Subject: Cargo octocopter for our supply teams

We run emergency supply flights and build our own field equipment. We need an electric eight-rotor cargo platform to take boxes across broken roads and rivers. We plan to build 40 a year.

It must lift 30 kg in one of our standard 600 × 400 mm transit boxes, lashed down. With batteries and no cargo it should weigh 70 kg. With full cargo we need 10 minutes of hover and a fifth of the charge left at the end. Our chargers are for 52 V packs, so please keep to that voltage.

Some landing places are small, so with everything turning it must stay inside a 4 m circle. For the road it has to pack down to 1.8 × 1.8 m. Two people set it up with ordinary hand tools, often in the dark, so nothing may come loose that can be lost in the grass. Batteries must be changed without tools, with gloves on.

If one motor or propeller stops in flight, it must still be able to land under control with its cargo. The motors must stay dead until the crew have walked clear, and the pilot must be able to cut them from a distance.

It will work in dry weather, from −10 to 40 °C, on dusty ground.

Our workshop machines metal, cuts sheet and assembles by hand in small batches. We can't lay up composites, and there will be no dedicated moulds or dies for this run.

## Design

## What 30 kg of cargo does to the rest

I estimate about 80 kg for the pieces and 4 kg for wiring. Take-off is then 114 kg, or 1,120 N, and I size everything for that although 70 kg empty was asked.

- Hover: 1,120 / 8 = 140 N a rotor.
- Full thrust: about 230 N a rotor is expected. The structure is designed for 250 N.
- One rotor out: on a regular octagon, lift, pitch, roll and yaw balance with the other seven at about 200, 200, 159, 196, 196, 84 and 84 N. The busiest stays under 230 N.
- Landing on one leg: 1,120 N.

## Eight discs in a 4 m circle

| Choice | Alternative | Why it loses |
|---|---|---|
| Eight single rotors, 870 mm | Four coaxial pairs | Discs that clear the body could be 1.3 m across, 5.3 m² against 4.8 m², but the lower ones work in the upper ones' wash and sweep below the arms, at shin height |
| Arms that fold sideways | Arms that unplug | Eight loose arms and connectors in the field |
| | Arms that fold down | The motor is 0.7 m from its hinge, which is only 0.38 m above the ground |
| Open well in the body | Box slung below | Longer legs, and cargo far below the rotors |
| Bent aluminium tube | Moulded carbon arm | The workshop has no lay-up or moulds |

The motors stand 793 mm from the corner posts. The tips then span 3.56 m, and the nearest two pass just under 50 mm apart.

## A box frame round the cargo

The well is 528 mm wide and 909 mm long. Four lashing eyes stand just outside a 600 × 400 mm box. Three 20 × 30 mm beams carry the 1.5 mm floor. The bays beside the well hold batteries, fuses and electronics.

The arms lie in line with the 35 mm square top rails, so their bending passes straight through the corner nodes. At the post it is 250 N × 0.793 m ≈ 200 N m. If a top end rail took that alone, its cable slots would see 200 N m / 1,250 mm³ ≈ 160 MPa, against about 240 MPa yield. That leaves out the notch effect of the slots and fatigue, which must be worked out before release.

## Arms that fold over the deck

The tube is 35 × 2 mm. At the mouth of the hinge fork it sees 250 N × 0.655 m / 1,620 mm³ ≈ 100 MPa, well below yield, but its fatigue life at that edge has yet to be calculated.

An S-bend lifts the pod by 55 mm. The pod's rim then passes about 13 mm above the deck, so the inner arm of each wall can fold to 95° with its pod over the deck's edge. The outer arm stops at about 78°. Folded, the aircraft is about 1.6 m square.

Three nested disc springs press the hinge bushes with 1.8 kN. I expect 4.5 N m of friction. A 3.2 kg arm, its centre of mass 0.6 m out, asks about 3.3 N m on a 10° slope.

## Keeping eight joints shut

The design thrust of 250 N, less the arm's weight, opens a joint with 159 N m. A wedge clamp draws the two flanges together. Its M8 screw is tightened to 15 N m, which gives about 8.9 kN. With 15° wedges and a fresh PTFE film, each jaw presses with 8.9 / (2 tan 22.4°) = 10.8 kN. With the film worn off it is about 6 kN. The film isn't in the model yet, which gives the clamp only black paint.

If all of that went through the land in the middle of the joint, it would stay shut to about 350 and 195 N m. Once the faces close, the lugs take a share. My estimate is then 230 and 165 N m, to be proved on the first lock.

Pins keep screw and clamp captive. A proximity switch 1.2 mm from the seated clamp tells the autopilot that it is home. It can't see the preload.

## Turning the propellers

Each rotor is driven directly by an 85 rpm/V outrunner, which gives 0.112 N m an ampere.

| | Needed | Available |
|---|---|---|
| Hover, 2,800 rpm | 6.8 N m | 8 N m rated |
| Full thrust, 3,600 rpm | 11.2 N m | 12 N m peak, only 7% more, so to be proved on a test stand |
| Speed | 3,600 rpm | 85 × 52 = 4,420 rpm unloaded; 3,600 / 85 = 42 V goes into speed, and whether run-down packs also cover the losses has to be worked out |

Two 6002 bearings, 27 mm apart between middles, carry the shaft. A screw and washer at its foot pass the lift into them. The bell's cap is bonded: at −10 °C aluminium of 123 mm shrinks 0.04 mm more than its steel ring, enough to free a press fit.

The blades swing on bushes and are held straight by centrifugal force, about 0.09 kg × 0.2 m × 377² = 2.6 kN each.

## Power, leads and the stop

Ideal hover power is 11 kW for 4.8 m² of disc. At 0.6 overall that is 18 kW. Four 52 V, 24 Ah packs hold 5.0 kWh, so four fifths of it lasts 13 minutes.

Each pack drops onto a blind-mate plug. A turn latch between two packs holds both, under a hatch with a hand bolt.

Every drive has a 100 A fuse and its own pair of leads through node, hinge and tube, with 57 mm of slack for folding. Main power crosses the body in the front top rail, signals and 5 V in the rear one.

The packs' switches need a closed loop through an arming switch and a radio contact. They stay open until the pilot wakes them. The electronics run from a separate standby output.

## Making forty a year

No family justifies tooling, so nearly all shapes come from bar, plate, tube and sheet.

| Pieces | Material | Process and what it asks |
|---|---|---|
| Nodes, hinge halves, hubs | 7075-T6 | Milled; cutter radii in inside corners |
| Lower corners, plugs, motor mounts and carriers | 6061-T6 | Milled, some turned first |
| Posts, rails, beams | 6061-T6 tube | Sawn and jig-drilled; sleeves where bolts cross rails and beams |
| Arm tubes | 6061-T6 | Bent in temper T4 on an 80 mm radius, then aged to T6 |
| Walls, floor, decks, hatches | 5052-H32, 1 and 1.5 mm | Laser-cut flat, no bends |
| Battery boxes | Flame-retardant ABS | Routed plates, as ABS gives off hydrogen cyanide under a laser; slot corners and tab roots filed square, tabbed and cemented |
| Lock screws, clamps | 42CrMo4 | Turned; milled |
| Hinge pins | 420 stainless | Turned, hardened, ground |
| Shafts, spacers, blade bushes | 303 stainless | Turned |
| Bell rings | S235 | Turned from tube |
| Busbars | Copper | Sawn, drilled, tinned |
| Saddles, window liners | PA12 | Printed from powder |

Blades, stators, magnets, controllers, packs, radios, hinges, catches and fasteners are bought.

## Building and reaching things

Corners and posts are joined into two end frames, and side rails join those. Inner rails, end walls, floor, electronics and battery boxes follow. The arms go on with their motors built. Leads are laid in while the bays are open and dead, then side walls and decks close them. Packs, their latches and the hatches come last.

A controller comes out with the cover under its pod. An arm comes off its leads once they are unplugged, its lock is open and the hinge pin is drawn. Battery plugs unscrew from above through the hatch.

## Against the brief

| Target | Verdict |
|---|---|
| 40 a year | Not shown: the buyer must say whether a tube bender with 35 mm tooling for an 80 mm radius is at hand, and the workshop hours need adding up; no other piece needs a mould or die |
| 30 kg, 600 × 400 mm box | Box fits; lashing to the four 70 kg eyes and lift to be tested, full thrust about 1.65 times take-off weight |
| 70 kg without cargo | Missed: about 84 kg with wiring. Two packs fewer would save the 14 kg but leave 2.0 kWh for 18 kW × (100 / 114)^1.5 = 15 kW, or 8 minutes of hover, so I ask the buyer: can 84 kg stand? |
| 10 minutes, a fifth left | 13 minutes by calculation; to be tested |
| 52 V | Nominal voltage met: 14 cells × 3.7 V ≈ 52 V; full they reach 58.8 V, and I ask the buyer whether the chargers suit that |
| 4 m circle | Met: 3.56 m |
| 1.8 × 1.8 m packed | Met: about 1.6 m |
| Hand tools, nothing loose | Met with the present lock: 13 mm torque wrench with a ring head, and an open spanner; screws and clamps captive. To be checked again with the stronger lock and the catch, and tried by two people in the dark |
| Batteries without tools, gloved | No tools needed: met; the hatch bolt's 8 mm knob and the packs' 12 mm buttons with gloves: to be tested |
| Landing with one rotor out | About 200 of 230 N needed, which takes 9.7 N m against 8 rated, so the landing must be short; to be tested |
| Dead until clear, remote cut | Provided by the pack loops; to be tested |
| −10 to 40 °C, dust | To be tested, hover time in the cold included; the vents have no filters, so dust in the bays must be part of the test, and the 6002 bearings, listed without seals, must first be changed for sealed ones |

The weak spots, of which I accept only the last:

- With worn film the lock has only about 4% in hand, so the film needs inspection. A stronger lock must hold 230 N m on worn film too, which the present one misses by about 65. That asks some 10.8 kN a jaw, so 15 × 10.8 / 6 = 27 N m on the screw, and a fresh film would then press with about 19 kN. Whether lugs, hinge pin and screw can bear this or must grow has to be worked out, and may add weight.
- Each rotor's torque works toward folding its arm, and so does its thrust, as the rotor leans 2.5° that way. At full thrust this is 11.2 + 230 × sin 2.5° × 0.705 ≈ 18 N m against 4.5 N m of hinge friction, and there is no second catch. The crew must torque every lock at each unfolding. Each joint must get a captive catch that holds the arm open in flight even if the lock works slack. This need is missed: a catch has to be worked out that bears those 18 N m and, together with the hinge pin, the 159 N m of the design thrust.
- The bays are vented, so this is not an aircraft for rain.

I won't release it for flight until the stronger lock and the catch are drawn in and proved on a loaded arm, and the notches and fatigue of rails and arm tubes are worked out. The model still has the present lock and no second catch at the joints.

design.py (build123d, millimetres) builds the pieces and their assembly, and ends with product, the parts list, where each made piece names the folder of its shop programs. Its other words: bodies: what moves as one, the first standing still; joins: how the copies of a body hold; joints: a tree, each at 0 in the pose drawn; stops: copies that meet at the end of a range; loops: pins that close a linkage; cables: drawn only; order: each copy with the way it comes from, and how far; show: about six seconds of the product at work; carries: the load of its use; yearly: how many are made in a year; spec: the ratings, loads, sizes and flows of such a product; drives: what moves each axis; tools: tool points with their payload; balances: it walks, flies, swims or balances. Part 1 of 4:

FILE: design.py
"""Heavy-lift cargo octocopter: a box body with an open cargo well and eight folding arms."""
import math
from collections import namedtuple

from build123d import *


# ---------------------------------------------------------------- frame
POST_X, POST_Y = 462, 472            # middles of the corner posts
BOTTOM, TOP = 115, 400               # underside of the lower rails, top of the upper ones
SQUARE, TUBE_WALL = 35, 1.5          # posts and top rails
LOW_W, LOW_H = 30, 20                # lower rails
INNER_X, INNER_W = 285, 40           # the rails along the well, LOW_H high
BEAM_W, BEAM_H, BEAM_LENGTH, BEAM_Y = 20, 30, 610, (-320, 0, 320)  # beams under the floor
EYES = [(0, BEAM_Y[0]), (0, BEAM_Y[2]), (-230, 0), (230, 0)]  # cargo eyes, clear of a 600 x 400 box (ISO 3394)
FOOT_PAD = 3
ARM_Z, LOW_Z = TOP - SQUARE / 2, BOTTOM + LOW_H / 2
OUT_X, OUT_Y = POST_X + SQUARE / 2, POST_Y + SQUARE / 2
BOND, SPIGOT_CHAMFER = 0.6, 1.5      # a bonded spigot clears the scatter and the inside corners of extruded tube
POST_PLAY, PLUG_PLAY = 0.3, 0.3      # of the post in the lower corner, and of a rail plug's short side
NODE_FACE, LEG, SPIGOT = 20.5, 56, 30  # from the post's middle: outer face, end of a leg; length of a spigot
COLLAR_H, LOW_FACE, LOW_COLLAR_H = 30, 21.5, 22
POST_TOP = TOP - SQUARE - COLLAR_H
CABLE_BORE = 25                      # through node and hinge
WINDOW_AT, WINDOW = 37, (30, 21, 4.5)  # where the arm's cables leave the node
LINER_WALL, LINER_LIP, LINER_H = 1.2, 1.5, 7.5
NODE_FILLET, TOP_HOLE = 8.5, 15
TIE_BOLT_SEAT, DOWEL_AT, DOWEL_D, DOWEL_IN = 4, 13.5, 4, 6  # between node and post plug
CAP_SCREW_AT = 48
SIDE_SCREW_AT, UNDER_SCREW_AT, SCREW_OFF = LEG + 10, LEG + 22, 7.5  # screws into the spigots
COLLAR_SCREW_Z, POST_SCREW_Z, POST_PANEL_Z, POST_BOLT_Z = 348, 310, 160, (121, 131)
RAIL_PLUG_L, RAIL_BOLT_OFF, RAIL_SCREW_IN = 25, 12, 12
TOP_INNER_Y, LOW_INNER_Y = POST_Y - SQUARE / 2, OUT_Y - LOW_W  # ends of the inner rails
PASS_X, PASS_L, PASS_W = 338, 44, 22  # cable slots under the top end rails
SEAM = (1, 0.3)                      # across a top end rail at each of its wall screws, on the side that thrust compresses
RIVET_NUT, CLINCH = (5, 6.5), (4.2, 0.9, 6.3, 1.5)  # M3 nuts in tube and sheet: shank and its length, body and its height
CRUSH_D, CRUSH_WALL, CRUSH_PLAY = {4: 7, 6: 9}, 1.2, 0.1  # sleeves round the bolts that cross a tube
CLEAR = {3: 3.4, 4: 4.5, 5: 5.5, 6: 6.6, 8: 9}
WIDE = {3: 3.6, 4: 4.8, 6: 7}        # ISO 273 coarse, in the panels that span the frame
PITCH = {3: 0.5, 4: 0.7, 5: 0.8, 6: 1, 8: 1.25}

# ---------------------------------------------------------------- panels
SKIN, PLATE, GAP = 1, 1.5, 0.3
DECK_Z, WELL_X = TOP + PLATE, INNER_X - INNER_W / 2 - SKIN
BAY_X = 372                          # middle of a side bay
END_SCREWS_X, SIDE_SCREWS_Y, DECK_SCREWS_Y, DECK_INNER_X = (-204, 0, 204), (-210, 0, 210), (-205, 0, 205), 278
FLOOR_END_X, FLOOR_SIDE_Y, FLOOR_INNER_Y = (-190, 0, 190), (-200, 0, 200), (-120, 120)
VENT_TOP, VENT_BOTTOM, VENT_Z = 190, 130, (212, 305)  # half lengths and heights of the side vent
VENT_PITCH, VENT_SLOT, VENT_FIRST = 34, 17, -158
VENT_BAR, VENT_BRACES, VENT_LEAN = (-105, 120, 289, 14), (-58, 2, 104), 62
COVER_W, COVER_L, COVER_R, COVER_Y, COVER_LAP = 150, 178, 20, 319, 13
COVER_SCREWS = [(x, y) for x in (-45, 45) for y in (-82.5, 82.5)]
HATCH_L, OPENING_X, OPENING_L = 370, (308, 437), 359
GASKET, GASKET_GAP = 1.5, 1          # foam, squeezed by a third
HATCH_Z = DECK_Z + GASKET_GAP
HINGE_Y, HINGE_Z, HATCH_OPEN = -188, HATCH_Z + 4, 110
LEAF_W, LEAF_L, LEAF_T, KNUCKLE_R, KNUCKLE_W, LEAF_SCREW = 38, 19, 1.2, 2.5, 12, (12, 14)
CATCH_Y, KEEPER_Y, CATCH_W, CATCH_L, CATCH_SCREW = 209, 175, 26, 34, 9
BOLT_Z, BOLT_D, BOLT_THROW = DECK_Z + 7.5, 5, 18
BOLT_TIP, KEEPER_SPAN = 181, (170, 191)  # the shut bolt ends short of the opening, so that a pack passes it
BAY_PANEL_Y, BAY_PANEL_SCREWS = -195, (-205, -415)
GNSS_RIGHT, GNSS_LEFT, GNSS_D, GNSS_H = (312, 438), (-424, 436), 32, 80
WHIP_H, SMA_H, SMA_D, ANTENNA_HOLE = 268, 22, 6.35, 6.5  # SMA bulkhead thread, 1/4-36
SWITCH_AT = (BAY_X, 300)             # arming switch in the rear wall, x and z

# ---------------------------------------------------------------- battery boxes and electrics
BOX_T, BOX_L, BOX_W, BOX_H = 5, 400, 125, 283
BOX_X, BOX_TOP = INNER_X + INNER_W / 2 + BOX_T + BOX_W / 2, BOTTOM + BOX_H
BULKHEAD_Y, MIDDLE_T, BOX_SCREW_Y, BOX_SCREW_IN = 182, 10, 191, 3.5
WALL_LEAD, BULKHEAD_LEAD = 3, 2      # chamfers that guide a pack in
LOUVRE_Y, LOUVRE_L, LOUVRE_H, LOUVRE_Z, LOUVRE_PITCH, LOUVRES = 94, 132, 18, 149, 44, 6
TAB, TAB_L, TAB_PLAY, TAB_Z = 40, 4, 0.4, (175, 255, 345)
TRAY_Z, TRAY_TAB, TRAY_TAB_Y = 120, 24, (-166, -91, 0, 91, 166)
PACK, PACK_CHAMFER = (123, 172, 186), 4  # 14-cell 24 Ah pack, 1 clear of its well
PACK_Y, PACK_TOP = (MIDDLE_T / 2 + BULKHEAD_Y - BOX_T / 2) / 2, TRAY_Z + BOX_T + PACK[2]
HANDLE_ROOM, HANDLE_GRIP = (100, 45), (22, 16)  # the opening takes a gloved hand
DOCK, DOCK_X, DOCK_NOSE = (24, 50, 32), 50, (12, 40, 14)  # the plug that a pack is lowered onto
DOCK_FLANGE, DOCK_SCREW = (76, 4), 31.5  # screwed down from above, so that a worn plug is changed through the hatch
LATCH, LATCH_Z = (8, 100, 18), PACK_TOP + 0.5  # a turn latch on the middle bulkhead lies across both packs
LATCH_WASHER, WAVE_WASHER, WAVE_GAP = (10, 5.3, 1), (10, 5.3, 0.5), 0.7  # the wave washer's friction keeps it where it is turned
NUT_SLOT, NUT_SLOT_DOWN = (8.3, 10), 12  # for the latch screw's locknut
BLOCK_Y, ROW_PITCH, ROWS = -305, 17, 8  # the fuse block in the closed end of each bay
PLUS_X, MINUS_X, FUSE_PITCH, BUS_W, BUS_T = 355, 390, 30, 12, 4
FUSE_BODY, FUSE_TAB, FUSE_L = (16, 12, 8), 1, 41  # sizes of the bolt-down MIDI fuse, its holes 30 apart
TERMINAL_D, TERMINAL_L = {1: 5, -1: 6}, 16  # plus studs are M5 and minus studs M6, so that a pair of leads can't be swapped
SADDLE_H, SADDLE_BASE, SADDLE_EAR, SADDLE_RAIL, BARRIER = 13, 2.5, 10, 16, (2, 31)
SADDLE_PLAY, POST_RAIL, BUS_SCREW_Y = 0.4, 13.5, 72.5
PALM_W, PALM_T, LUG_OFF, LUG_HEIGHT = {1: 10, -1: 12}, 1.5, 13, 18  # crimp lugs with an upright barrel that clears a socket
LUGS = {"Arm": (6.5, 6, 4), "Pack": (8.5, 16, 7), "Feed": (5, 2.5, 2)}  # barrel, mm2 and grams
INSERT = {3: (4, 5), 4: (5, 5)}      # heat-set inserts: outside and length
GUIDE_Y, GUIDE, GUIDE_Z, GUIDE_WEB, GUIDE_MOUTH = 190, (39, 66), 136, 5, 14
BOARD, BOARD_AT, BOARD_LIFT = (110, 60, 2), (374, -418), 10
BOARD_HOLES = [(x, y) for x in (-50, 50) for y in (-25, 25)]
BOARD_PLUGS = {"J1": (-44, 8), "J2": (-12, -22), "J3": (35, -22), "J4": (13, -22), "J5": (-39, -22)}
AVIONICS, AVIONICS_AT, DAMPER_H = (116, 200), (BAY_X, 320), 15
DAMPERS = [(x, y) for x in (-49, 49) for y in (-70, 70)]
UNITS = {"Autopilot": ((0, -45), (90, 60, 28)), "RTK receiver": ((0, 62), (72, 44, 16)), "Data radio": ((0, 12), (84, 36, 16))}
UNIT_SCREW_IN, UNIT_SOCKET = 7, (10, 9, 4)

# ---------------------------------------------------------------- arms: x runs out from the post, +y is the hinge pin's side
ARM_D, ARM_WALL, SLEEVE_D = 35, 2, 40
SOCKET_D, CLAMP_D = 35.2, 35.1       # bonded in the hinge, clamped in the pod
MOTOR_X, RISE = 793, 55
BEND_X, BEND_R, BEND_ANGLE = 202, 80, 33
SLOPE_L = (RISE - 2 * BEND_R * (1 - math.cos(math.radians(BEND_ANGLE)))) / math.sin(math.radians(BEND_ANGLE))
BEND_END_X = BEND_X + 2 * BEND_R * math.sin(math.radians(BEND_ANGLE)) + SLOPE_L * math.cos(math.radians(BEND_ANGLE))
STUB_L = 40                          # the node's round spigots
FACE_X, ROOT_T, FORK_T, LUG_T, FORK_END = 80, 16, 16, 9, 138
TUBE_START = FACE_X + 6
FLANGE_H, FLANGE_TURN, LUG_Y, LUG_H, LUG_STEP = 42, -12, -35, 26, -20.5
LAND, CROWN, LUG_FILLET, MOUTH = 6, 0.4, 5.2, 2  # the fork bears on a land in its middle, so that the clamp preloads the pin too
PIN_X, PIN_Y, PIN_D, KNUCKLE, TONGUE_H = FACE_X + 8, 33, 8, 7.5, 20
BUSH_D, BUSH_FLANGE, BUSH_L, PIN_HEAD = 10, (14, 1), 9, (12, 2.5)
FORK_SLOT, FORK_FLOOR = TONGUE_H + 2 * BUSH_FLANGE[1] + 0.1, PIN_Y - 8.3
DISC_SPRINGS = (12.5, 6.2, 2.2)      # three nested, 2.4 free: 1.8 kN on the bushes, whose 4.5 N m of friction holds a folded arm
FOLD, NOSE = 95, (4.5, 8)            # the tongue's flat nose stops the folded arm, so far from the pin
SLEEVE_PAD, ROOT_SCREWS, FORK_SCREWS = (21.5, 9), (33, 47), (112, 126)
WEDGE_Y, WEDGE_ANGLE = -26, 15       # wedge faces of the lock
LOCK_X, LOCK_THROW, CLAMP_JAW, CLAMP_ROUND = 73, 8.75, 5, 8
CLAMP_FLOOR, CLAMP_BACK, JAW_LONG, JAW_SHORT = -38, -50, -22.5, -27.5
JAW_LEAD = (2.5, 1)                  # a chamfer that draws an arm home from 4 degrees short
LOCK_D, LOCK_FLATS, LOCK_BORE, LOCK_WASHER = 8, 13, 8.4, (13.5, 8.7, 2.5)
LOCK_SEAT = CLAMP_BACK - LOCK_WASHER[2]
LONG_NECK, LONG_HEAD, SHORT_HEAD = 34, 14, 5.5  # the two lock screws of a corner pass each other
LOCK_COLLAR, LOCK_STEM = 3, 7
TOMMY, TOMMY_AT = (4, 28), 4         # the long screw is run in by a bar, which leaves 8 of its hexagon free for a socket
LOCK_SHANK, LOCK_THREAD, LOCK_WAIST, KEEPER_PIN = 40, 10, 6.2, (2, 12)  # a pin beside the waist keeps the screw captive
PULL_PIN, PULL_Y, PULL_PLAY, PULL_COLLAR = (3, 24), -44, 0.2, 3  # a pin in a groove of the screw, by which it pulls the clamp off
# A proximity switch in each root sees that the clamp is on its seat; the torque wrench alone sets the preload
SENSOR, SENSOR_Z, SENSOR_GAP = (4, 25), 8.5, 1.2  # the gap to the seated clamp, which tightening narrows

# ---------------------------------------------------------------- pods: z runs up the motor's axis from the tube's
CANT = 2.5
POD_D, POD_WALL, POD_Z, POD_DECK = 118, 3, (-20, 11), 4
NECK_X, SOCKET_X, SOCKET_FLOOR, NECK_BLEND = -66, -130, -71, 10.5
KEEL_W, KEEL_BLEND, CLAMP_LUGS, CLAMP_LUG_W, CLAMP_Z = 16, 8.5, (-123.5, -102.5), 13, -26.5
SLIT, SLIT_SAW, SLIT_AT = 1.5, 63, (-101, -43)
LOCATOR_X, LEAD_HOLE, LEAD_Z = -112, 23.5, -5  # the lead hole passes the arm's plug
LIGHT = (16, 11)
LID_D, LID_SCREW_R, LID_BOSS = 114, 51, 5.5  # the cover under the pod
LID_SCREWS = [(LID_SCREW_R * math.cos(math.radians(a)), LID_SCREW_R * math.sin(math.radians(a))) for a in (35, 145, 215, 325)]
FIN_T, FIN_PITCH, FIN_H, FIN_R, FINS = 1.2, 5.2, 9, 42.5, 16
ESC_D, ESC_W, ESC_H, ESC_NOTCH = 108, 68, 18, (12, 34)
ARM_PLUG, ARM_NOSE, ARM_BARB = (22, 21, 12), (10, 18, 8), (3, 6, 0.5)  # the plug passes pod, tube and fork, so that an arm comes off its leads
ESC_SCREWS = [(x, y) for x in (-24, 24) for y in (-41, 41)]
PHASE_Y, PHASE_PIN, PHASE_SLOT, PHASE_EARS = 27.5, (6, 10), (28, 10), (34, 5)  # 6 mm contacts that mate as the cover closes
CHANNEL_END, CHANNEL_FLOOR, TAIL_Z, LEAD_OUT = 55, 9, 13, (24, 46, 52)  # the stator's tails run straight to the plug in a channel 8 high
PHASES = [(x, PHASE_Y) for x in (-8.5, 0, 8.5)]
MOTOR_PCD, PILOT_D, PILOT_H, PILOT_SEAT, LIP_D = 56, 38, 1.5, 1.7, 27
BEARING = (15, 32, 9)                # 6002
BEARING_SEAT = BEARING[1] - 0.02     # N7, so that it still grips when the carrier is warm
BEARING_Z = (POD_Z[1] - PILOT_H, 36.5)
SPACER_L = BEARING_Z[1] - BEARING_Z[0] - BEARING[2]
CARRIER_D, CARRIER_FLANGE, CARRIER_RIM, CARRIER_TOP, CARRIER_BOSS = 126, 13, 15.5, 47.5, 39
INLETS, INLET_W, RIM_W = 16, 20, 3
SPOKE_W, POCKET_R = 11, (20, 36.5)
STATOR_D, STATOR_BORE, STACK_Z, COIL, SLOTS, POLES = 115, 80, (21, 39), 4, 36, 42
BELL_D, BELL_BORE, BELL_Z, AIR_GAP = 128, 123, (16.3, 45), 0.5
CAP_SPIGOT, CAP_BORE, CAP_UNDER, CAP_EDGE, CAP_TOP, CAP_FLAT = 4, 118, 49, 49.5, 57, 60
LEDGE_R, LEDGE_Z = (25, 46), 52      # the ring in which putty balances the bell to G2.5
OUTLETS, OUTLET_Z, OUTLET_H, OUTLET_SAW, OUTLET_DEPTH = 12, BELL_Z[1] - 0.5, 3, 40, 7.5
SHAFT_TOP_D, SHAFT_COLLAR, SHAFT_TOP = 12, 20, 60
HUB_PCD, HUB_DISC, HUB_T, HUB_BOSS, HUB_PILLAR = 38, 56, 4, (19, 65), 11
PIVOT_R, HUB_W, HUB_SEAT, STOP_X, BAR_T = 49, 22, 66, 29.5, 4
ROOT_W, ROOT_H, WASHER, PIVOT_D, PIVOT_BORE, PIVOT_SUNK = 26, 8, (20, 1), 10, 6.1, 2
O_RING, RING_GROOVE, BLADE_PLAY = (14, 2), (2.7, 1.4), 0.2  # a ring in the bar, squeezed by a fifth, gives each blade its friction
BLADE_Z = HUB_SEAT + WASHER[1] + ROOT_H / 2
BAR_Z = BLADE_Z + ROOT_H / 2 + WASHER[1] + BLADE_PLAY
STOP_FACE = PIVOT_R - ROOT_W / 2 - 0.3
BLADE_SWING = 90 + math.degrees(math.acos(ROOT_W / 2 / math.hypot(PIVOT_R - STOP_FACE, HUB_W / 2)) - math.atan(HUB_W / 2 / (PIVOT_R - STOP_FACE)))
ROOT_REACH = 35                      # the raised root ends so far from the pivot
# Blade rows: radius, leading edge y and z, chord, pitch angle, thickness, share of aerofoil (0 is flat)
BLADE = [(61, 13.5, 0.5, 30, 2, 6, 0.3), (76, 16, 1.2, 37.5, 9, 6, 0.6), (90, 19.5, 2.4, 46.5, 17, 5.6, 0.9), (106, 21.5, 3.6, 55, 21.5, 5, 1),
         (123, 22, 3.9, 62.5, 22.8, 4.7, 1), (142, 22, 4, 68, 23, 4.6, 1), (165, 22, 3.8, 66.5, 21.4, 4.5, 1), (195, 21.5, 3.3, 62.5, 19.2, 4.4, 1),
         (230, 20.8, 2.7, 57.5, 17, 4.2, 1), (270, 19.8, 2, 52, 15.2, 3.8, 1), (315, 18.5, 1.3, 46, 13.5, 3.4, 1), (360, 17, 0.6, 40, 12.3, 3, 1),
         (400, 15.6, 0.2, 35, 11.5, 2.6, 1), (435, 14, 0, 30, 11, 2.2, 1)]
FOIL = [(0, 0), (0.06, 0.55), (0.16, 0.87), (0.32, 1), (0.52, 0.87), (0.76, 0.48), (1, 0)]  # thickness along the chord
CAMBER, LEADING_LAND, TRAILING_LAND = 0.04, 1.3, 0.9
PROP_ANGLES = (-69, -17, 28, 67, 107, -24, 28, 55)
LAGS = [(-2, 4), (-2, -13), (2, -1), (-13, 1), (2, 7), (3, -2), (-2, 2), (0, 3)]

X, Y, Z = Vector(1, 0, 0), Vector(0, 1, 0), Vector(0, 0, 1)
STANDING = (Align.CENTER, Align.CENTER, Align.MIN)
BOTH = (-1, 1)


# ================================================================ features that many pieces share
Bore = namedtuple("Bore", "at along d depth tap blind ream", defaults=(False, False, False))


def clearance(at, along, thread, depth):
    return Bore(at, along, CLEAR[thread], depth)


def tapped(at, along, thread, depth, blind=False):
    return Bore(at, along, thread, depth, True, blind)


def drill(holes):
    """Cuts holes into the part in hand; a blind thread's core hole runs on for three pitches."""
    for hole in holes:
        with Locations(Plane(hole.at, z_dir=hole.along)):
            Cylinder(hole.d / 2, hole.depth, align=STANDING, mode=Mode.SUBTRACT)
            if hole.blind and hole.tap:
                Cylinder((hole.d - PITCH[hole.d]) / 2, hole.depth + 3 * PITCH[hole.d], align=STANDING, mode=Mode.SUBTRACT)


def block(xs, ys, zs, mode=Mode.ADD):
    """A box between two values of x, y and z."""
    with Locations(tuple(sum(span) / 2 for span in (xs, ys, zs))):
        Box(*(abs(b - a) for a, b in (xs, ys, zs)), mode=mode)


def rod(d, z0, z1, mode=Mode.ADD):
    with Locations((0, 0, z0)):
        Cylinder(d / 2, z1 - z0, align=STANDING, mode=mode)


def outline(points, mode=Mode.ADD):
    """A polygon in the sketch in hand, whichever way round its corners are listed."""
    area = sum(a[0] * b[1] - b[0] * a[1] for a, b in zip(points, [*points[1:], points[0]]))
    Polygon(*(points if area > 0 else points[::-1]), align=None, mode=mode)


def turned(profile):
    """A solid of revolution about z, from its (radius, z) corners."""
    with BuildPart() as part:
        with BuildSketch(Plane.XZ):
            outline(profile)
        revolve(axis=Axis.Z)
    return part.part


def ring(outside, bore, height, lead=0.0):
    r, b = outside / 2, bore / 2
    if not lead:
        return turned([(b, 0), (r, 0), (r, height), (b, height)])
    return turned([(b, 0), (r - lead, 0), (r, lead), (r, height - lead), (r - lead, height), (b, height)])


def lead_in(at, along, d, size=0.5):
    """The chamfer at the mouth of a bore."""
    with Locations(Plane(at, z_dir=along)):
        Cone(d / 2 + size, d / 2, size, align=STANDING, mode=Mode.SUBTRACT)


def tangent(point, centre, r, side):
    """Where a line from the point touches the circle; side 1 lies anticlockwise of the point."""
    dx, dy = point[0] - centre[0], point[1] - centre[1]
    angle = math.atan2(dy, dx) + side * math.acos(r / math.hypot(dx, dy))
    return centre[0] + r * math.cos(angle), centre[1] + r * math.sin(angle)


def polar(r, angle):
    return r * math.cos(math.radians(angle)), r * math.sin(math.radians(angle))


def both_ways(holes):
    """Holes of a corner piece's x side, and their twins on its y side."""
    swap = lambda v: (tuple(v)[1], tuple(v)[0], tuple(v)[2])
    return [*holes, *(h._replace(at=swap(h.at), along=swap(h.along)) for h in holes)]


def through(points, d, thickness, tap=False):
    """Holes through a flat piece that lies on z = 0."""
    return [Bore((x, y, thickness), -Z, d, thickness, tap) for x, y in points]


def nut_holes(points, along):
    """For rivet nuts in a tube's wall."""
    return [Bore(p, along, RIVET_NUT[0], TUBE_WALL) for p in points]


def clinch_holes(points):
    """For self-clinching nuts under a plate."""
    return [Bore((x, y, 0), Z, CLINCH[0], PLATE) for x, y in points]


def spigot(plane, half_width, half_height, length):
    """The end of a corner piece that is bonded into a tube."""
    with BuildSketch(plane, mode=Mode.PRIVATE) as section:
        Rectangle(2 * half_width, 2 * half_height)
        chamfer(section.vertices(), SPIGOT_CHAMFER)
    extrude(section.sketch, amount=length)


def box_tube(length, width, height, holes):
    """A length of rectangular tube along x, about its middle."""
    with BuildPart() as part:
        with BuildSketch(Plane.YZ):
            RectangleRounded(width, height, TUBE_WALL)
            Rectangle(width - 2 * TUBE_WALL, height - 2 * TUBE_WALL, mode=Mode.SUBTRACT)
        extrude(amount=length / 2, both=True)
        drill(holes)
    return part.part


# ================================================================ frame; a corner piece's +x and +y point outward
HALF, PLUG = SQUARE / 2, (SQUARE - 2 * TUBE_WALL - BOND) / 2
DOWELS = [(DOWEL_AT, -DOWEL_AT), (-DOWEL_AT, DOWEL_AT)]
NODE_HOLES = both_ways([
    tapped((-SIDE_SCREW_AT, PLUG, SCREW_OFF), -Y, 4, 10),
    tapped((-UNDER_SCREW_AT, -SCREW_OFF, -PLUG), Z, 4, 10),
    tapped((-CAP_SCREW_AT, 0, HALF), -Z, 4, 8),
    *(tapped((x, -ARM_D / 2, 0), Y, 4, 8) for x in ROOT_SCREWS)])


def make_corner_node():
    with BuildPart() as part:
        with BuildSketch(Plane.XY.offset(-HALF)) as plan:
            outline([(NODE_FACE, NODE_FACE), (-LEG, NODE_FACE), (-LEG, -HALF), (-HALF, -HALF), (-HALF, -LEG), (NODE_FACE, -LEG)])
            fillet([v for v in plan.vertices() if abs(v.X + v.Y + SQUARE) < 0.01 and abs(v.X - v.Y) < 0.01], NODE_FILLET)
        extrude(amount=SQUARE)
        for way in (X, Y):
            spigot(Plane(-way * LEG, x_dir=Z, z_dir=-way), PLUG, PLUG, SPIGOT)
            with Locations(Plane(way * NODE_FACE, z_dir=way)):
                add(turned([(0, 0), (ARM_D / 2 - 0.01, 0), (ARM_D / 2 - 0.01, STUB_L - 0.5), (ARM_D / 2 - 0.51, STUB_L), (0, STUB_L)]))
        drill(both_ways([Bore((-LEG - SPIGOT, 0, 0), X, CABLE_BORE, LEG + SPIGOT + NODE_FACE + STUB_L)]))
        with BuildSketch(Plane.XY.offset(-HALF)):
            with Locations(Location((-WINDOW_AT, 0)), Location((0, -WINDOW_AT), 90)):
                RectangleRounded(*WINDOW)
        extrude(amount=HALF, mode=Mode.SUBTRACT)
        rod(TOP_HOLE, TIE_BOLT_SEAT - HALF, HALF, Mode.SUBTRACT)
        drill([clearance((0, 0, -HALF), Z, 8, HALF), *(Bore((x, y, -HALF), Z, DOWEL_D, DOWEL_IN + 0.5) for x, y in DOWELS), *NODE_HOLES])
    return part.part


def make_window_liner():  # keeps the arm's leads off the node's edges as the arm folds
    length, width, corner = WINDOW
    with BuildPart() as part:
        for grown, height in ((-0.1, LINER_H), (LINER_LIP, -LINER_LIP)):
            with BuildSketch():
                RectangleRounded(length + 2 * grown, width + 2 * grown, corner + grown)
                RectangleRounded(length - 2 * (LINER_WALL + 0.1), width - 2 * (LINER_WALL + 0.1), corner - LINER_WALL - 0.1, mode=Mode.SUBTRACT)
            extrude(amount=height)
        fillet([edge for face in (part.faces().sort_by(Axis.Z)[i] for i in (0, -1)) for edge in face.inner_wires()[0].edges()], 0.8)
    return part.part


POST_SPIGOT, PLUG_BORE, PLUG_FLOOR = 35, 22, 14
POST_PLUG_HOLES = both_ways([tapped((PLUG, 0, POST_SCREW_Z - (TOP - SQUARE)), -X, 4, 8), tapped((NODE_FACE, 0, COLLAR_SCREW_Z - (TOP - SQUARE)), -X, 4, 10)])


def make_post_plug():
    with BuildPart() as part:
        block((-HALF, NODE_FACE), (-HALF, NODE_FACE), (-COLLAR_H, 0))
        spigot(Plane.YX.offset(COLLAR_H), PLUG, PLUG, POST_SPIGOT)
        rod(PLUG_BORE, -COLLAR_H - POST_SPIGOT, -PLUG_FLOOR, Mode.SUBTRACT)
        drill([tapped((0, 0, 0), -Z, 8, PLUG_FLOOR), *(Bore((x, y, 0), -Z, DOWEL_D, DOWEL_IN) for x, y in DOWELS), *POST_PLUG_HOLES])
    return part.part


POST_HOLES = [*both_ways([clearance((HALF, 0, POST_SCREW_Z), -X, 4, TUBE_WALL), *nut_holes([(HALF, 0, POST_PANEL_Z)], -X)]),
              clearance((HALF, 0, POST_BOLT_Z[0]), -X, 5, SQUARE), clearance((0, HALF, POST_BOLT_Z[1]), -Y, 5, SQUARE)]


def make_post():
    with BuildPart() as part:
        with BuildSketch(Plane.XY.offset(FOOT_PAD)):
            RectangleRounded(SQUARE, SQUARE, TUBE_WALL)
            Rectangle(SQUARE - 2 * TUBE_WALL, SQUARE - 2 * TUBE_WALL, mode=Mode.SUBTRACT)
        extrude(amount=POST_TOP - FOOT_PAD)
        drill(POST_HOLES)
    return part.part


LOW_MID, LOW_INSIDE, POST_SEAT = HALF - LOW_W / 2, HALF - LOW_W, HALF + POST_PLAY / 2
RELIEF_D, RELIEF_AT = 6, POST_SEAT - 1.8  # drilled in the corners of the post's seat
LOW_PLUG = ((LOW_W - BOND) / 2 - TUBE_WALL, (LOW_H - BOND) / 2 - TUBE_WALL)
LOW_POCKET = (-44, 4.5, 17, 26, 19)  # middle, sizes and depth
LOWER_CORNER_HOLES = [
    *both_ways([tapped((-SIDE_SCREW_AT, LOW_MID + LOW_PLUG[0], LOW_H / 2), -Y, 4, 8, True),
                tapped((-UNDER_SCREW_AT, LOW_MID, LOW_H / 2 - LOW_PLUG[1]), Z, 4, 8, True)]),
    clearance((LOW_FACE, 0, POST_BOLT_Z[0] - BOTTOM), -X, 5, 6), tapped((-POST_SEAT, 0, POST_BOLT_Z[0] - BOTTOM), -X, 5, 22),
    clearance((0, LOW_FACE, POST_BOLT_Z[1] - BOTTOM), -Y, 5, 6), tapped((0, -POST_SEAT, POST_BOLT_Z[1] - BOTTOM), -Y, 5, 22)]


def make_lower_corner():
    with BuildPart() as part:
        with BuildSketch() as plan:
            outline([(LOW_FACE, LOW_FACE), (-LEG, LOW_FACE), (-LEG, LOW_INSIDE), (-LOW_FACE, LOW_INSIDE), (-LOW_FACE, -LOW_FACE),
                     (LOW_INSIDE, -LOW_FACE), (LOW_INSIDE, -LEG), (LOW_FACE, -LEG)])
            fillet([v for v in plan.vertices() if abs(v.X + v.Y + LOW_FACE - LOW_INSIDE) < 0.01], 5.5)
            Rectangle(2 * POST_SEAT, 2 * POST_SEAT, mode=Mode.SUBTRACT)
            with GridLocations(2 * RELIEF_AT, 2 * RELIEF_AT, 2, 2):
                Circle(RELIEF_D / 2, mode=Mode.SUBTRACT)
        extrude(amount=LOW_COLLAR_H)
        for way, across in ((X, Y), (Y, X)):
            spigot(Plane(-way * LEG + across * LOW_MID + Z * (LOW_H / 2), x_dir=across, z_dir=-way), *LOW_PLUG, SPIGOT)
        along, side, length, width, depth = LOW_POCKET
        with BuildSketch(Plane.XY.offset(LOW_COLLAR_H)):
            with Locations(Location((along, side)), Location((side, along), 90)):
                RectangleRounded(length, width, 5.5)
        extrude(amount=-depth, mode=Mode.SUBTRACT)
        drill(LOWER_CORNER_HOLES)
    return part.part


# A rail lies along x with its outer face toward -y.
RAIL_BOLTS_X = [s * (INNER_X + o * RAIL_BOLT_OFF) for s in BOTH for o in BOTH]


def spigot_holes(span, width, height, off):
    return [hole for s in BOTH for hole in (clearance((s * (span - SIDE_SCREW_AT), -width / 2, off), Y, 4, TUBE_WALL),
                                            clearance((s * (span - UNDER_SCREW_AT), off, -height / 2), Z, 4, TUBE_WALL))]


def sleeved(at, along, thread, across):
    """A bolt's way across a tube: its sleeve goes in by the near wall and stands on the far one."""
    return [Bore(at, along, CRUSH_D[thread] + CRUSH_PLAY, TUBE_WALL), clearance(Vector(at) + along * (across - TUBE_WALL), along, thread, TUBE_WALL)]


def inner_rail_holes(end, up):
    return [*(clearance((s * (end - RAIL_SCREW_IN), 0, up * LOW_H / 2), -up * Z, 4, TUBE_WALL) for s in BOTH),
            *nut_holes([(s * y, INNER_W / 2, 0) for s in BOTH for y in BAY_PANEL_SCREWS], -Y),
            *nut_holes([(s * BOX_SCREW_Y, -INNER_W / 2, -up * BOX_SCREW_IN) for s in BOTH], Y)]


def beam(y):
    """A beam is drilled only where it has a bolt or an eye."""
    places = [-INNER_X, *(x for x, at in EYES if at == y), INNER_X]
    return BEAM_LENGTH, BEAM_W, BEAM_H, [hole for x in places for hole in sleeved((x, 0, -BEAM_H / 2), Z, 6, BEAM_H)]


RAILS = {  # length, width, height, holes
    "top end": (2 * (POST_X - LEG), SQUARE, SQUARE, [
        *spigot_holes(POST_X, SQUARE, SQUARE, SCREW_OFF), *nut_holes([(x, -HALF, SCREW_OFF) for x in END_SCREWS_X], Y),
        *(hole for x in RAIL_BOLTS_X for hole in sleeved((x, -HALF, SCREW_OFF), Y, 4, SQUARE))]),
    "top side": (2 * (POST_Y - LEG), SQUARE, SQUARE, [
        *spigot_holes(POST_Y, SQUARE, SQUARE, SCREW_OFF), *nut_holes([(y, -HALF, SCREW_OFF) for y in SIDE_SCREWS_Y], Y),
        *nut_holes([(y, 0, HALF) for y in DECK_SCREWS_Y], -Z)]),
    "lower end": (2 * (POST_X - LEG), LOW_W, LOW_H, [
        *spigot_holes(POST_X, LOW_W, LOW_H, 0), *nut_holes([(0, -LOW_W / 2, 0)], Y), *nut_holes([(x, 0, -LOW_H / 2) for x in FLOOR_END_X], Z),
        *(hole for x in RAIL_BOLTS_X for hole in sleeved((x, -LOW_W / 2, 0), Y, 4, LOW_W))]),
    "lower side": (2 * (POST_Y - LEG), LOW_W, LOW_H, [
        *spigot_holes(POST_Y, LOW_W, LOW_H, 0), *nut_holes([(y, -LOW_W / 2, 0) for y in SIDE_SCREWS_Y[::2]], Y),
        *nut_holes([(y, 0, -LOW_H / 2) for y in FLOOR_SIDE_Y], Z)]),
    "top inner": (2 * TOP_INNER_Y, INNER_W, LOW_H, [
        *inner_rail_holes(TOP_INNER_Y, 1), *nut_holes([(y, INNER_X - DECK_INNER_X, LOW_H / 2) for y in DECK_SCREWS_Y], -Z)]),
    "lower inner": (2 * LOW_INNER_Y, INNER_W, LOW_H, [
        *inner_rail_holes(LOW_INNER_Y, -1), *nut_holes([(y, 0, -LOW_H / 2) for y in FLOOR_INNER_Y], Z),
        *(hole for y in BEAM_Y for hole in sleeved((y, 0, LOW_H / 2), -Z, 6, LOW_H))])}
CRUSH_SLEEVES = {name: (CRUSH_D[thread], CRUSH_D[thread] - 2 * CRUSH_WALL, across - TUBE_WALL)  # outside, bore, length
                 for name, thread, across in (("Top rail sleeve", 4, SQUARE), ("Lower rail sleeve", 4, LOW_W),
                                              ("Inner rail sleeve", 6, LOW_H), ("Beam sleeve", 6, BEAM_H))}


def make_top_end_rail():
    with BuildPart() as part:
        add(box_tube(*RAILS["top end"]))
        with BuildSketch(Plane.XY.offset(-HALF)):
            with GridLocations(2 * PASS_X, 0, 2, 1):
                SlotOverall(PASS_L, PASS_W)
        extrude(amount=TUBE_WALL, mode=Mode.SUBTRACT)
        for x in END_SCREWS_X:
            block((x - SEAM[0] / 2, x + SEAM[0] / 2), (-HALF, HALF), (HALF - SEAM[1], HALF), Mode.SUBTRACT)
        with BuildSketch(Plane.XZ.offset(-HALF)):
            with Locations(*((x, HALF) for x in END_SCREWS_X)):
                SlotOverall(SQUARE, SEAM[0], rotation=90)
        extrude(amount=SEAM[1], mode=Mode.SUBTRACT)
    return part.part


def make_top_side_rail():
    return box_tube(*RAILS["top side"])


def make_lower_end_rail():
    return box_tube(*RAILS["lower end"])


def make_lower_side_rail():
    return box_tube(*RAILS["lower side"])


def make_top_inner_rail():
    return box_tube(*RAILS["top inner"])


def make_lower_inner_rail():
    return box_tube(*RAILS["lower inner"])


def make_floor_beam():
    return box_tube(*beam(BEAM_Y[1]))


def make_end_beam():
    return box_tube(*beam(BEAM_Y[0]))


def make_top_rail_sleeve():
    return ring(*CRUSH_SLEEVES["Top rail sleeve"])


def make_lower_rail_sleeve():
    return ring(*CRUSH_SLEEVES["Lower rail sleeve"])


def make_inner_rail_sleeve():
    return ring(*CRUSH_SLEEVES["Inner rail sleeve"])


def make_beam_sleeve():
    return ring(*CRUSH_SLEEVES["Beam sleeve"])


RAIL_PLUG = (INNER_W - 2 * TUBE_WALL - BOND, LOW_H - 2 * TUBE_WALL - PLUG_PLAY)
RAIL_PLUG_HOLES = [tapped((0, RAIL_PLUG[1] / 2, RAIL_SCREW_IN), -Y, 4, RAIL_PLUG[1])]


def make_rail_plug():
    with BuildPart() as part:
        with BuildSketch() as section:
            Rectangle(*RAIL_PLUG)
            chamfer(section.vertices(), SPIGOT_CHAMFER)
        extrude(amount=RAIL_PLUG_L)
        drill([*through([(s * RAIL_BOLT_OFF, 0) for s in BOTH], 4, RAIL_PLUG_L, True), *RAIL_PLUG_HOLES])
    return part.part


# ================================================================ panels; each lies flat on z = 0, a wall with its height along y
def wall_outline(post, edge):
    """A wall between two posts, notched round the nodes, the post plugs and the lower corners."""
    leg, collar = post - LEG - GAP, post - HALF - GAP
    low, high = BOTTOM + LOW_COLLAR_H + GAP, TOP - SQUARE - GAP
    half = [(leg, BOTTOM - PLATE), (leg, low), (edge, low), (edge, POST_TOP - GAP), (collar, POST_TOP - GAP), (collar, high), (leg, high), (leg, TOP)]
    return [*half, *((-x, z) for x, z in half[::-1])]


def corner_screws(post):
    return [(s * u, z) for s in BOTH for u, z in ((post - SIDE_SCREW_AT, ARM_Z + SCREW_OFF), (post - SIDE_SCREW_AT, LOW_Z), (post, POST_SCREW_Z))]


RAIL_BOLTS = [(x, z) for x in RAIL_BOLTS_X for z in (ARM_Z + SCREW_OFF, LOW_Z)]
END_WALL_SCREWS = [*((x, ARM_Z + SCREW_OFF) for x in END_SCREWS_X), (0, LOW_Z), *((s * POST_X, POST_PANEL_Z) for s in BOTH)]
SIDE_WALL_SCREWS = [*((y, ARM_Z + SCREW_OFF) for y in SIDE_SCREWS_Y), *((y, LOW_Z) for y in SIDE_SCREWS_Y[::2]), *((s * POST_Y, POST_PANEL_Z) for s in BOTH)]


def make_front_wall():
    with BuildPart() as part:
        with BuildSketch():
            outline(wall_outline(POST_X, OUT_X + SKIN))
        extrude(amount=SKIN)
        drill(through([*corner_screws(POST_X), *RAIL_BOLTS], WIDE[4], SKIN) + through(END_WALL_SCREWS, WIDE[3], SKIN))
    return part.part


def make_rear_wall():
    with BuildPart() as part:
        add(make_front_wall())
        drill(through([(-SWITCH_AT[0], SWITCH_AT[1])], 6.2, SKIN))
    return part.part


def make_side_wall():
    middle = sum(VENT_Z) / 2
    with BuildSketch() as vent:
        with Locations(*(Location((VENT_FIRST + k * VENT_PITCH, middle), 45) for k in range(11))):
            Rectangle(VENT_SLOT, 160)
        with BuildSketch(mode=Mode.INTERSECT) as field:
            outline([(-VENT_BOTTOM, VENT_Z[0]), (VENT_BOTTOM + 20, VENT_Z[0]), (VENT_TOP + 5, VENT_Z[1]), (-VENT_TOP + 5, VENT_Z[1])])
            fillet(field.vertices(), 12)
        left, right, height, width = VENT_BAR
        with Locations(((left + right) / 2, height)):
            Rectangle(right - left, width, mode=Mode.SUBTRACT)
        with Locations(*(Location((y, middle - 10), VENT_LEAN) for y in VENT_BRACES)):
            Rectangle(90, 9, mode=Mode.SUBTRACT)
    with BuildPart() as part:
        with BuildSketch():
            outline(wall_outline(POST_Y, OUT_Y))
            add([opening for opening in vent.faces() if opening.area > 40], mode=Mode.SUBTRACT)
        extrude(amount=SKIN)
        drill(through(corner_screws(POST_Y), WIDE[4], SKIN) + through(SIDE_WALL_SCREWS, WIDE[3], SKIN))
    return part.part


BAY_PANEL_HOLES = [(y, z) for y in BAY_PANEL_SCREWS for z in (LOW_Z, TOP - LOW_H / 2)]


def make_bay_panel():
    low, high = BOTTOM + LOW_H + GAP, TOP - SQUARE - GAP
    with BuildPart() as part:
        with BuildSketch():
            outline([(BAY_PANEL_Y, BOTTOM + GAP), (BAY_PANEL_Y, TOP - GAP), (GAP - TOP_INNER_Y, TOP - GAP), (GAP - TOP_INNER_Y, high),
                     (GAP - OUT_Y, high), (GAP - OUT_Y, low), (GAP - LOW_INNER_Y, low), (GAP - LOW_INNER_Y, BOTTOM + GAP)])
        extrude(amount=SKIN)
        drill(through(BAY_PANEL_HOLES, WIDE[3], SKIN))
    return part.part


def quartered(points):
    return [(a * x, b * y) for x, y in points for a in BOTH for b in BOTH]


FLOOR_M4 = quartered([(POST_X - UNDER_SCREW_AT, POST_Y + LOW_MID), (POST_X + LOW_MID, POST_Y - UNDER_SCREW_AT), (INNER_X, LOW_INNER_Y - RAIL_SCREW_IN)])
FLOOR_M3 = [*((x, s * (POST_Y + LOW_MID)) for s in BOTH for x in FLOOR_END_X), *((s * (POST_X + LOW_MID), y) for s in BOTH for y in FLOOR_SIDE_Y),
            *((s * INNER_X, y) for s in BOTH for y in FLOOR_INNER_Y)]
BEAM_BOLTS = [(s * INNER_X, y) for s in BOTH for y in BEAM_Y]
STANDOFFS = [(s * (BOARD_AT[0] + x), s * (BOARD_AT[1] + y)) for s in (1, -1) for x, y in BOARD_HOLES]
FLOOR_DAMPERS = [(AVIONICS_AT[0] + x, AVIONICS_AT[1] + y) for x, y in DAMPERS]
FUSED_X, BARRIER_X, ROWS_L = PLUS_X - FUSE_PITCH, (PLUS_X + MINUS_X) / 2, ROWS * ROW_PITCH
SADDLE_SCREWS = [(x, BLOCK_Y + s * (ROWS_L + SADDLE_EAR) / 2) for x in (FUSED_X, BARRIER_X) for s in BOTH]
FLOOR_NUTS = clinch_holes([*STANDOFFS, *FLOOR_DAMPERS, *((s * x, s * y) for s in (1, -1) for x, y in SADDLE_SCREWS)])


def make_floor():
    with BuildPart() as part:
        with BuildSketch():
            Rectangle(2 * OUT_X, 2 * OUT_Y)
            with GridLocations(2 * POST_X, 2 * POST_Y, 2, 2):
                Rectangle(SQUARE + 1, SQUARE + 1, mode=Mode.SUBTRACT)
        extrude(amount=PLATE)
        for points, thread in ((FLOOR_M3, 3), (FLOOR_M4, 4), (BEAM_BOLTS + EYES, 6)):
            drill(through(points, WIDE[thread], PLATE))
        drill(FLOOR_NUTS)
    return part.part


# A deck is drawn where the right one lies; the left one is turned end for end.
DECK_M3 = [(x, y) for x in (DECK_INNER_X, POST_X) for y in DECK_SCREWS_Y]
DECK_M4 = [(INNER_X, s * (TOP_INNER_Y - RAIL_SCREW_IN)) for s in BOTH]
CAP_SCREWS = [(-CAP_SCREW_AT, 0), (0, -CAP_SCREW_AT)]
DECK_LEAF = [(BAY_X + s * LEAF_SCREW[0], HINGE_Y - LEAF_SCREW[1]) for s in BOTH]
HATCH_LEAF = [(BAY_X + s * LEAF_SCREW[0], HINGE_Y + LEAF_SCREW[1]) for s in BOTH]
DECK_CATCH, HATCH_KEEPER = ([(BAY_X + s * CATCH_SCREW, y) for s in BOTH] for y in (CATCH_Y, KEEPER_Y))
DECK_NUTS = clinch_holes([*((BAY_X + x, s * COVER_Y + y) for s in BOTH for x, y in COVER_SCREWS), *DECK_LEAF, *DECK_CATCH])
HATCH_NUTS = clinch_holes([(x - BAY_X, y) for x, y in HATCH_LEAF + HATCH_KEEPER])


def deck(antenna):
    with BuildPart() as part:
        with BuildSketch():
            with Locations(((WELL_X + OUT_X + SKIN) / 2, 0)):
                Rectangle(OUT_X + SKIN - WELL_X, 2 * (OUT_Y + SKIN))
            with Locations((sum(OPENING_X) / 2, 0)):
                RectangleRounded(OPENING_X[1] - OPENING_X[0], OPENING_L, 3, mode=Mode.SUBTRACT)
            with Locations(*((BAY_X, s * COVER_Y) for s in BOTH)):
                RectangleRounded(COVER_W - 2 * COVER_LAP, COVER_L - 2 * COVER_LAP, 10, mode=Mode.SUBTRACT)
        extrude(amount=PLATE)
        drill(through([(POST_X, s * POST_Y) for s in BOTH], TOP_HOLE, PLATE) + through([antenna], ANTENNA_HOLE, PLATE))
        drill(through([*DECK_M4, *((POST_X + x, s * (POST_Y + y)) for s in BOTH for x, y in CAP_SCREWS)], WIDE[4], PLATE))
        drill(through(DECK_M3, WIDE[3], PLATE) + DECK_NUTS)
    return part.part


def make_right_deck():
    return deck(GNSS_RIGHT)


def make_left_deck():
    return deck((-GNSS_LEFT[0], -GNSS_LEFT[1]))

def make_corner_cap():
    with BuildPart() as part:
        with BuildSketch() as plan:
            outline([(NODE_FACE, NODE_FACE), (-LEG, NODE_FACE), (-LEG, -HALF), (-HALF, -HALF), (-HALF, -LEG), (NODE_FACE, -LEG)])
            fillet(plan.vertices(), 2)
        extrude(amount=PLATE)
        drill(through([(0, 0)], TOP_HOLE, PLATE) + through(CAP_SCREWS, CLEAR[4], PLATE))
    return part.part


def make_bay_cover():
    with BuildPart() as part:
        with BuildSketch():
            RectangleRounded(COVER_W, COVER_L, COVER_R)
        extrude(amount=PLATE)
        drill(through(COVER_SCREWS, CLEAR[3], PLATE))
    return part.part


def make_aerial_cover():
    with BuildPart() as part:
        add(make_bay_cover())
        drill(through([(0, 0)], ANTENNA_HOLE, PLATE))
    return part.part


def make_hatch():
    with BuildPart() as part:
        with BuildSketch():
            RectangleRounded(COVER_W, HATCH_L, 3)
        extrude(amount=PLATE)
        drill(HATCH_NUTS)
    return part.part


def make_hatch_gasket():  # against dust and rattle only, as the bays are vented
    with BuildPart() as part:
        with BuildSketch():
            RectangleRounded(COVER_W - 1, HATCH_L - 1, 3)
            RectangleRounded(COVER_W - 13, OPENING_L + 1, 3, mode=Mode.SUBTRACT)
        extrude(amount=GASKET)
    return part.part


# ================================================================ battery boxes: plates tabbed and cemented together
BOX_SCREWS = [(s * BOX_SCREW_Y, z) for s in BOTH for z in (LOW_Z + BOX_SCREW_IN, TOP - LOW_H / 2 - BOX_SCREW_IN)]


def make_battery_wall():
    """Its chamfered face looks into the box."""
    with BuildPart() as part:
        with BuildSketch():
            with Locations((0, BOTTOM + BOX_H / 2)):
                Rectangle(BOX_L, BOX_H)
            with Locations(*((s * LOUVRE_Y, LOUVRE_Z + k * LOUVRE_PITCH) for s in BOTH for k in range(LOUVRES))):
                RectangleRounded(LOUVRE_L, LOUVRE_H, 4, mode=Mode.SUBTRACT)
            with Locations(*((s * BULKHEAD_Y, z) for s in BOTH for z in TAB_Z)):
                Rectangle(BOX_T + TAB_PLAY, TAB + TAB_PLAY, mode=Mode.SUBTRACT)
            with Locations(*((0, z) for z in TAB_Z if z < LATCH_Z)):
                Rectangle(MIDDLE_T + TAB_PLAY, TAB + TAB_PLAY, mode=Mode.SUBTRACT)
            with Locations(*((y, TRAY_Z + BOX_T / 2) for y in TRAY_TAB_Y)):
                Rectangle(TRAY_TAB + TAB_PLAY, BOX_T + TAB_PLAY, mode=Mode.SUBTRACT)
        extrude(amount=BOX_T)
        chamfer(part.edges().filter_by(Axis.X).group_by(Axis.Y)[-1].sort_by(Axis.Z)[-1], WALL_LEAD)
        drill(through(BOX_SCREWS, WIDE[3], BOX_T))
    return part.part


def bulkhead_plate(top, thickness):
    foot = TRAY_Z + BOX_T
    with BuildPart() as part:
        with BuildSketch():
            with Locations((0, (foot + top) / 2)):
                Rectangle(BOX_W, top - foot)
            with Locations(*((0, z) for z in TAB_Z if z < top)):
                Rectangle(BOX_W + 2 * TAB_L, TAB)
            with Locations((0, (foot + PACK_TOP) / 2 - 10)):
                RectangleRounded(BOX_W - 50, PACK[2] - 60, 12, mode=Mode.SUBTRACT)
        extrude(amount=thickness)
    return part.part


def make_bulkhead_blank():
    return bulkhead_plate(BOX_TOP, BOX_T)


def make_battery_bulkhead():
    with BuildPart() as part:
        add(make_bulkhead_blank())
        chamfer(part.edges().filter_by(Axis.X).group_by(Axis.Y)[-1], BULKHEAD_LEAD)
    return part.part


NUT_SEAT = LATCH_Z - NUT_SLOT_DOWN
MIDDLE_HOLES = [clearance((0, LATCH_Z, MIDDLE_T / 2), -Y, 5, NUT_SLOT_DOWN)]


def make_middle_bulkhead():  # ends level with the packs, and carries their latch
    with BuildPart() as part:
        add(bulkhead_plate(LATCH_Z, MIDDLE_T))
        block((-NUT_SLOT[0] / 2, NUT_SLOT[0] / 2), (NUT_SEAT - NUT_SLOT[1], NUT_SEAT), (0, MIDDLE_T), Mode.SUBTRACT)
        drill(MIDDLE_HOLES)
    return part.part


LATCH_HOLES = through([(0, 0)], CLEAR[5], LATCH[2])


def make_pack_latch():  # turned a quarter, it lies over the bulkhead and both packs pass it
    with BuildPart() as part:
        Box(*LATCH, align=STANDING)
        drill(LATCH_HOLES)
    return part.part


DOCK_HOLES = [(DOCK_X, s * DOCK_SCREW) for s in BOTH]
TRAY_SEATS = [(x, s * PACK_Y + y) for s in (1, -1) for x, y in DOCK_HOLES]


def make_battery_tray():
    with BuildPart() as part:
        with BuildSketch():
            Rectangle(BOX_W, 2 * BULKHEAD_Y + BOX_T)
            with Locations(*((0, y) for y in TRAY_TAB_Y)):
                Rectangle(BOX_W + 2 * TAB_L, TRAY_TAB)
            with GridLocations(0, 2 * PACK_Y, 1, 2):
                RectangleRounded(56, 120, 12, mode=Mode.SUBTRACT)
        extrude(amount=BOX_T)
        drill(through(TRAY_SEATS, INSERT[4][0], BOX_T))
    return part.part


BOX_BACK = BOX_X + BOX_W / 2 + BOX_T


def make_cable_guide():  # gathers the leads that run along a bay; they are laid in by its mouth, which the side wall then shuts
    with BuildPart() as part:
        with BuildSketch():
            with Locations((GUIDE[0] / 2, GUIDE_Z + GUIDE[1] / 2)):
                Rectangle(*GUIDE)
                RectangleRounded(*(size - 2 * GUIDE_WEB for size in GUIDE), 4, mode=Mode.SUBTRACT)
                Rectangle(GUIDE[0], GUIDE_MOUTH, align=(Align.MIN, Align.CENTER), mode=Mode.SUBTRACT)
        extrude(amount=BOX_T)
    return part.part


# ================================================================ electrics that are made
ROW_Y = [BLOCK_Y + ((ROWS - 1) / 2 - row) * ROW_PITCH for row in range(ROWS)]  # from the battery box toward the board
TIE_ROW, FAR_SIDE, FAR_END, FAR_PACK, NEAR_PACK, NEAR_END, NEAR_SIDE, FEED_ROW = range(ROWS)
ARM_ROWS, PACK_ROWS = (FAR_SIDE, FAR_END, NEAR_END, NEAR_SIDE), (FAR_PACK, NEAR_PACK)
FUSED_ROWS = (TIE_ROW, *ARM_ROWS, FEED_ROW)  # the packs have their fuses inside
BUS_X, BUS_L = {1: PLUS_X, -1: MINUS_X}, ROWS_L + 2 * SADDLE_EAR - 2
BUSBAR_HOLES = {pole: [*through([(0, y - BLOCK_Y) for y in ROW_Y], CLEAR[d], BUS_T), *through([(0, s * BUS_SCREW_Y) for s in BOTH], CLEAR[3], BUS_T)]
                for pole, d in TERMINAL_D.items()}
BUS_SCREWS = [(x, BLOCK_Y + s * BUS_SCREW_Y) for x in BUS_X.values() for s in BOTH]
FLANGE_HEAD = {5: (8, 5.4, 11.8, 1), 6: (10, 6.6, 14.2, 1.1)}  # DIN 6921: across flats, height, flange and its thickness


def busbar(pole):
    with BuildPart() as part:
        Box(BUS_W, BUS_L, BUS_T, align=STANDING)
        drill(BUSBAR_HOLES[pole])
    return part.part


def make_busbar():
    return busbar(1)


def make_minus_busbar():
    return busbar(-1)


# Each terminal is squeezed between a steel flange and a nut with a conical spring washer: 4 N m on M5 and 6 on M6 give 100 MPa at most on the copper.
def make_busbar_saddle():  # only keeps the studs from turning, and carries no contact pressure
    span = lambda middle, size: (middle - size / 2, middle + size / 2)
    rails = [(FUSED_X, POST_RAIL, ROWS_L, SADDLE_H + BUS_T, 1, FUSED_ROWS),  # a fuse's post ends level with the plus bar
             *((x, SADDLE_RAIL, BUS_L, SADDLE_H, pole, range(ROWS)) for pole, x in BUS_X.items())]
    with BuildPart() as part:
        with BuildSketch():
            with Locations(((FUSED_X + MINUS_X) / 2, BLOCK_Y)):
                RectangleRounded(MINUS_X - FUSED_X + SADDLE_RAIL + 2, ROWS_L + 2 * SADDLE_EAR, 3)
        extrude(amount=SADDLE_BASE)
        block(span(BARRIER_X, BARRIER[0]), span(BLOCK_Y, ROWS_L), (0, BARRIER[1]))  # between the poles
        for x, width, length, top, pole, rows in rails:
            flats, height, flange_d, flange_t = FLANGE_HEAD[TERMINAL_D[pole]]
            block(span(x, width), span(BLOCK_Y, length), (0, top))
            for row in rows:  # a stud's flange lies in a notch, its hexagon in a pocket
                block(span(x, width), span(ROW_Y[row], flange_d + SADDLE_PLAY), (top - flange_t, top), Mode.SUBTRACT)
            with BuildSketch(Plane.XY.offset(top)):
                with Locations(*((x, ROW_Y[row]) for row in rows)):
                    RegularPolygon((flats + SADDLE_PLAY) / 2, 6, major_radius=False)
            extrude(amount=-height - SADDLE_PLAY, mode=Mode.SUBTRACT)
        drill([*(Bore((x, y, SADDLE_H), -Z, INSERT[3][0], INSERT[3][1] + 1) for x, y in BUS_SCREWS), *through(SADDLE_SCREWS, CLEAR[3], SADDLE_BASE)])
    return part.part


def make_bay_board():  # 5 V from the bus or the packs' standby outputs, the run loop with its read-back, bus sense and the packs' data
    with BuildPart() as part:
        with BuildSketch():
            RectangleRounded(*BOARD[:2], 3)
        extrude(amount=BOARD[2])
        drill(through(BOARD_HOLES, 3.2, BOARD[2]))
    return part.part


UNIT_SCREWS = {name: [(s * (size[0] / 2 - UNIT_SCREW_IN), s * (size[1] / 2 - UNIT_SCREW_IN)) for s in BOTH] for name, (_, size) in UNITS.items()}
TRAY_SCREWS = [(at[0] + x, at[1] + y) for name, (at, _) in UNITS.items() for x, y in UNIT_SCREWS[name]]


def make_avionics_tray():
    with BuildPart() as part:
        with BuildSketch():
            RectangleRounded(*AVIONICS, 8)
        extrude(amount=PLATE)
        drill(through(DAMPERS + TRAY_SCREWS, CLEAR[3], PLATE))
    return part.part


# ================================================================ folding joint; both halves are turned over for the other hand
WEDGE_SLOPE = math.tan(math.radians(WEDGE_ANGLE))
ROOT_BACK, LUG_BACK = FACE_X - ROOT_T, FACE_X + LUG_T


def screw_pad(side):
    """A flat on the side of a round socket, in the sketch in hand."""
    low, high = ((side * SLEEVE_PAD[0], s * side * SLEEVE_PAD[1] / 2) for s in BOTH)
    outline([low, high, tangent(high, (0, 0), SLEEVE_D / 2, 1), tangent(low, (0, 0), SLEEVE_D / 2, -1)])


def sleeve(x0, x1):
    """The round socket of a hinge half, with a pad for its two screws."""
    with BuildSketch(Plane.YZ.offset(x0), mode=Mode.PRIVATE) as section:
        Circle(SLEEVE_D / 2)
        screw_pad(1)
    extrude(section.sketch, amount=x1 - x0)


def flange(x0, x1):
    half = [(PIN_Y + KNUCKLE, FLANGE_H / 2), (FLANGE_TURN, FLANGE_H / 2), (LUG_Y, LUG_H / 2)]
    with BuildSketch(Plane.YZ.offset(x0), mode=Mode.PRIVATE) as section:
        outline([*half, *((y, -z) for y, z in half[::-1])])
    extrude(section.sketch, amount=x1 - x0)


SENSOR_X, SENSOR_Y = FACE_X - ROOT_T / 2, CLAMP_FLOOR + SENSOR_GAP
ROOT_HOLES = [*(clearance((x, SLEEVE_PAD[0], 0), -Y, 4, 6) for x in ROOT_SCREWS), tapped((LOCK_X, LUG_Y, 0), Y, LOCK_D, 25),
              Bore((SENSOR_X, LUG_Y, SENSOR_Z), Y, SENSOR[0] + 0.1, 30)]
beside_waist = lambda pin: LOCK_X + (LOCK_WAIST + pin[0]) / 2 + 0.1
KEEPER_AT = (beside_waist(KEEPER_PIN), LOCK_SEAT + LOCK_SHANK - LOCK_THREAD - LOCK_THROW - KEEPER_PIN[0] / 2)
KEEPER_HOLES = [*(Bore((*KEEPER_AT, s * (LUG_H / 2 + 2.5)), -s * Z, 3, 8.5, blind=True) for s in BOTH), Bore((*KEEPER_AT, 7), -Z, KEEPER_PIN[0], 14)]
FORK_HOLES = [tapped((x, SLEEVE_PAD[0], 0), -Y, 4, 5) for x in FORK_SCREWS]
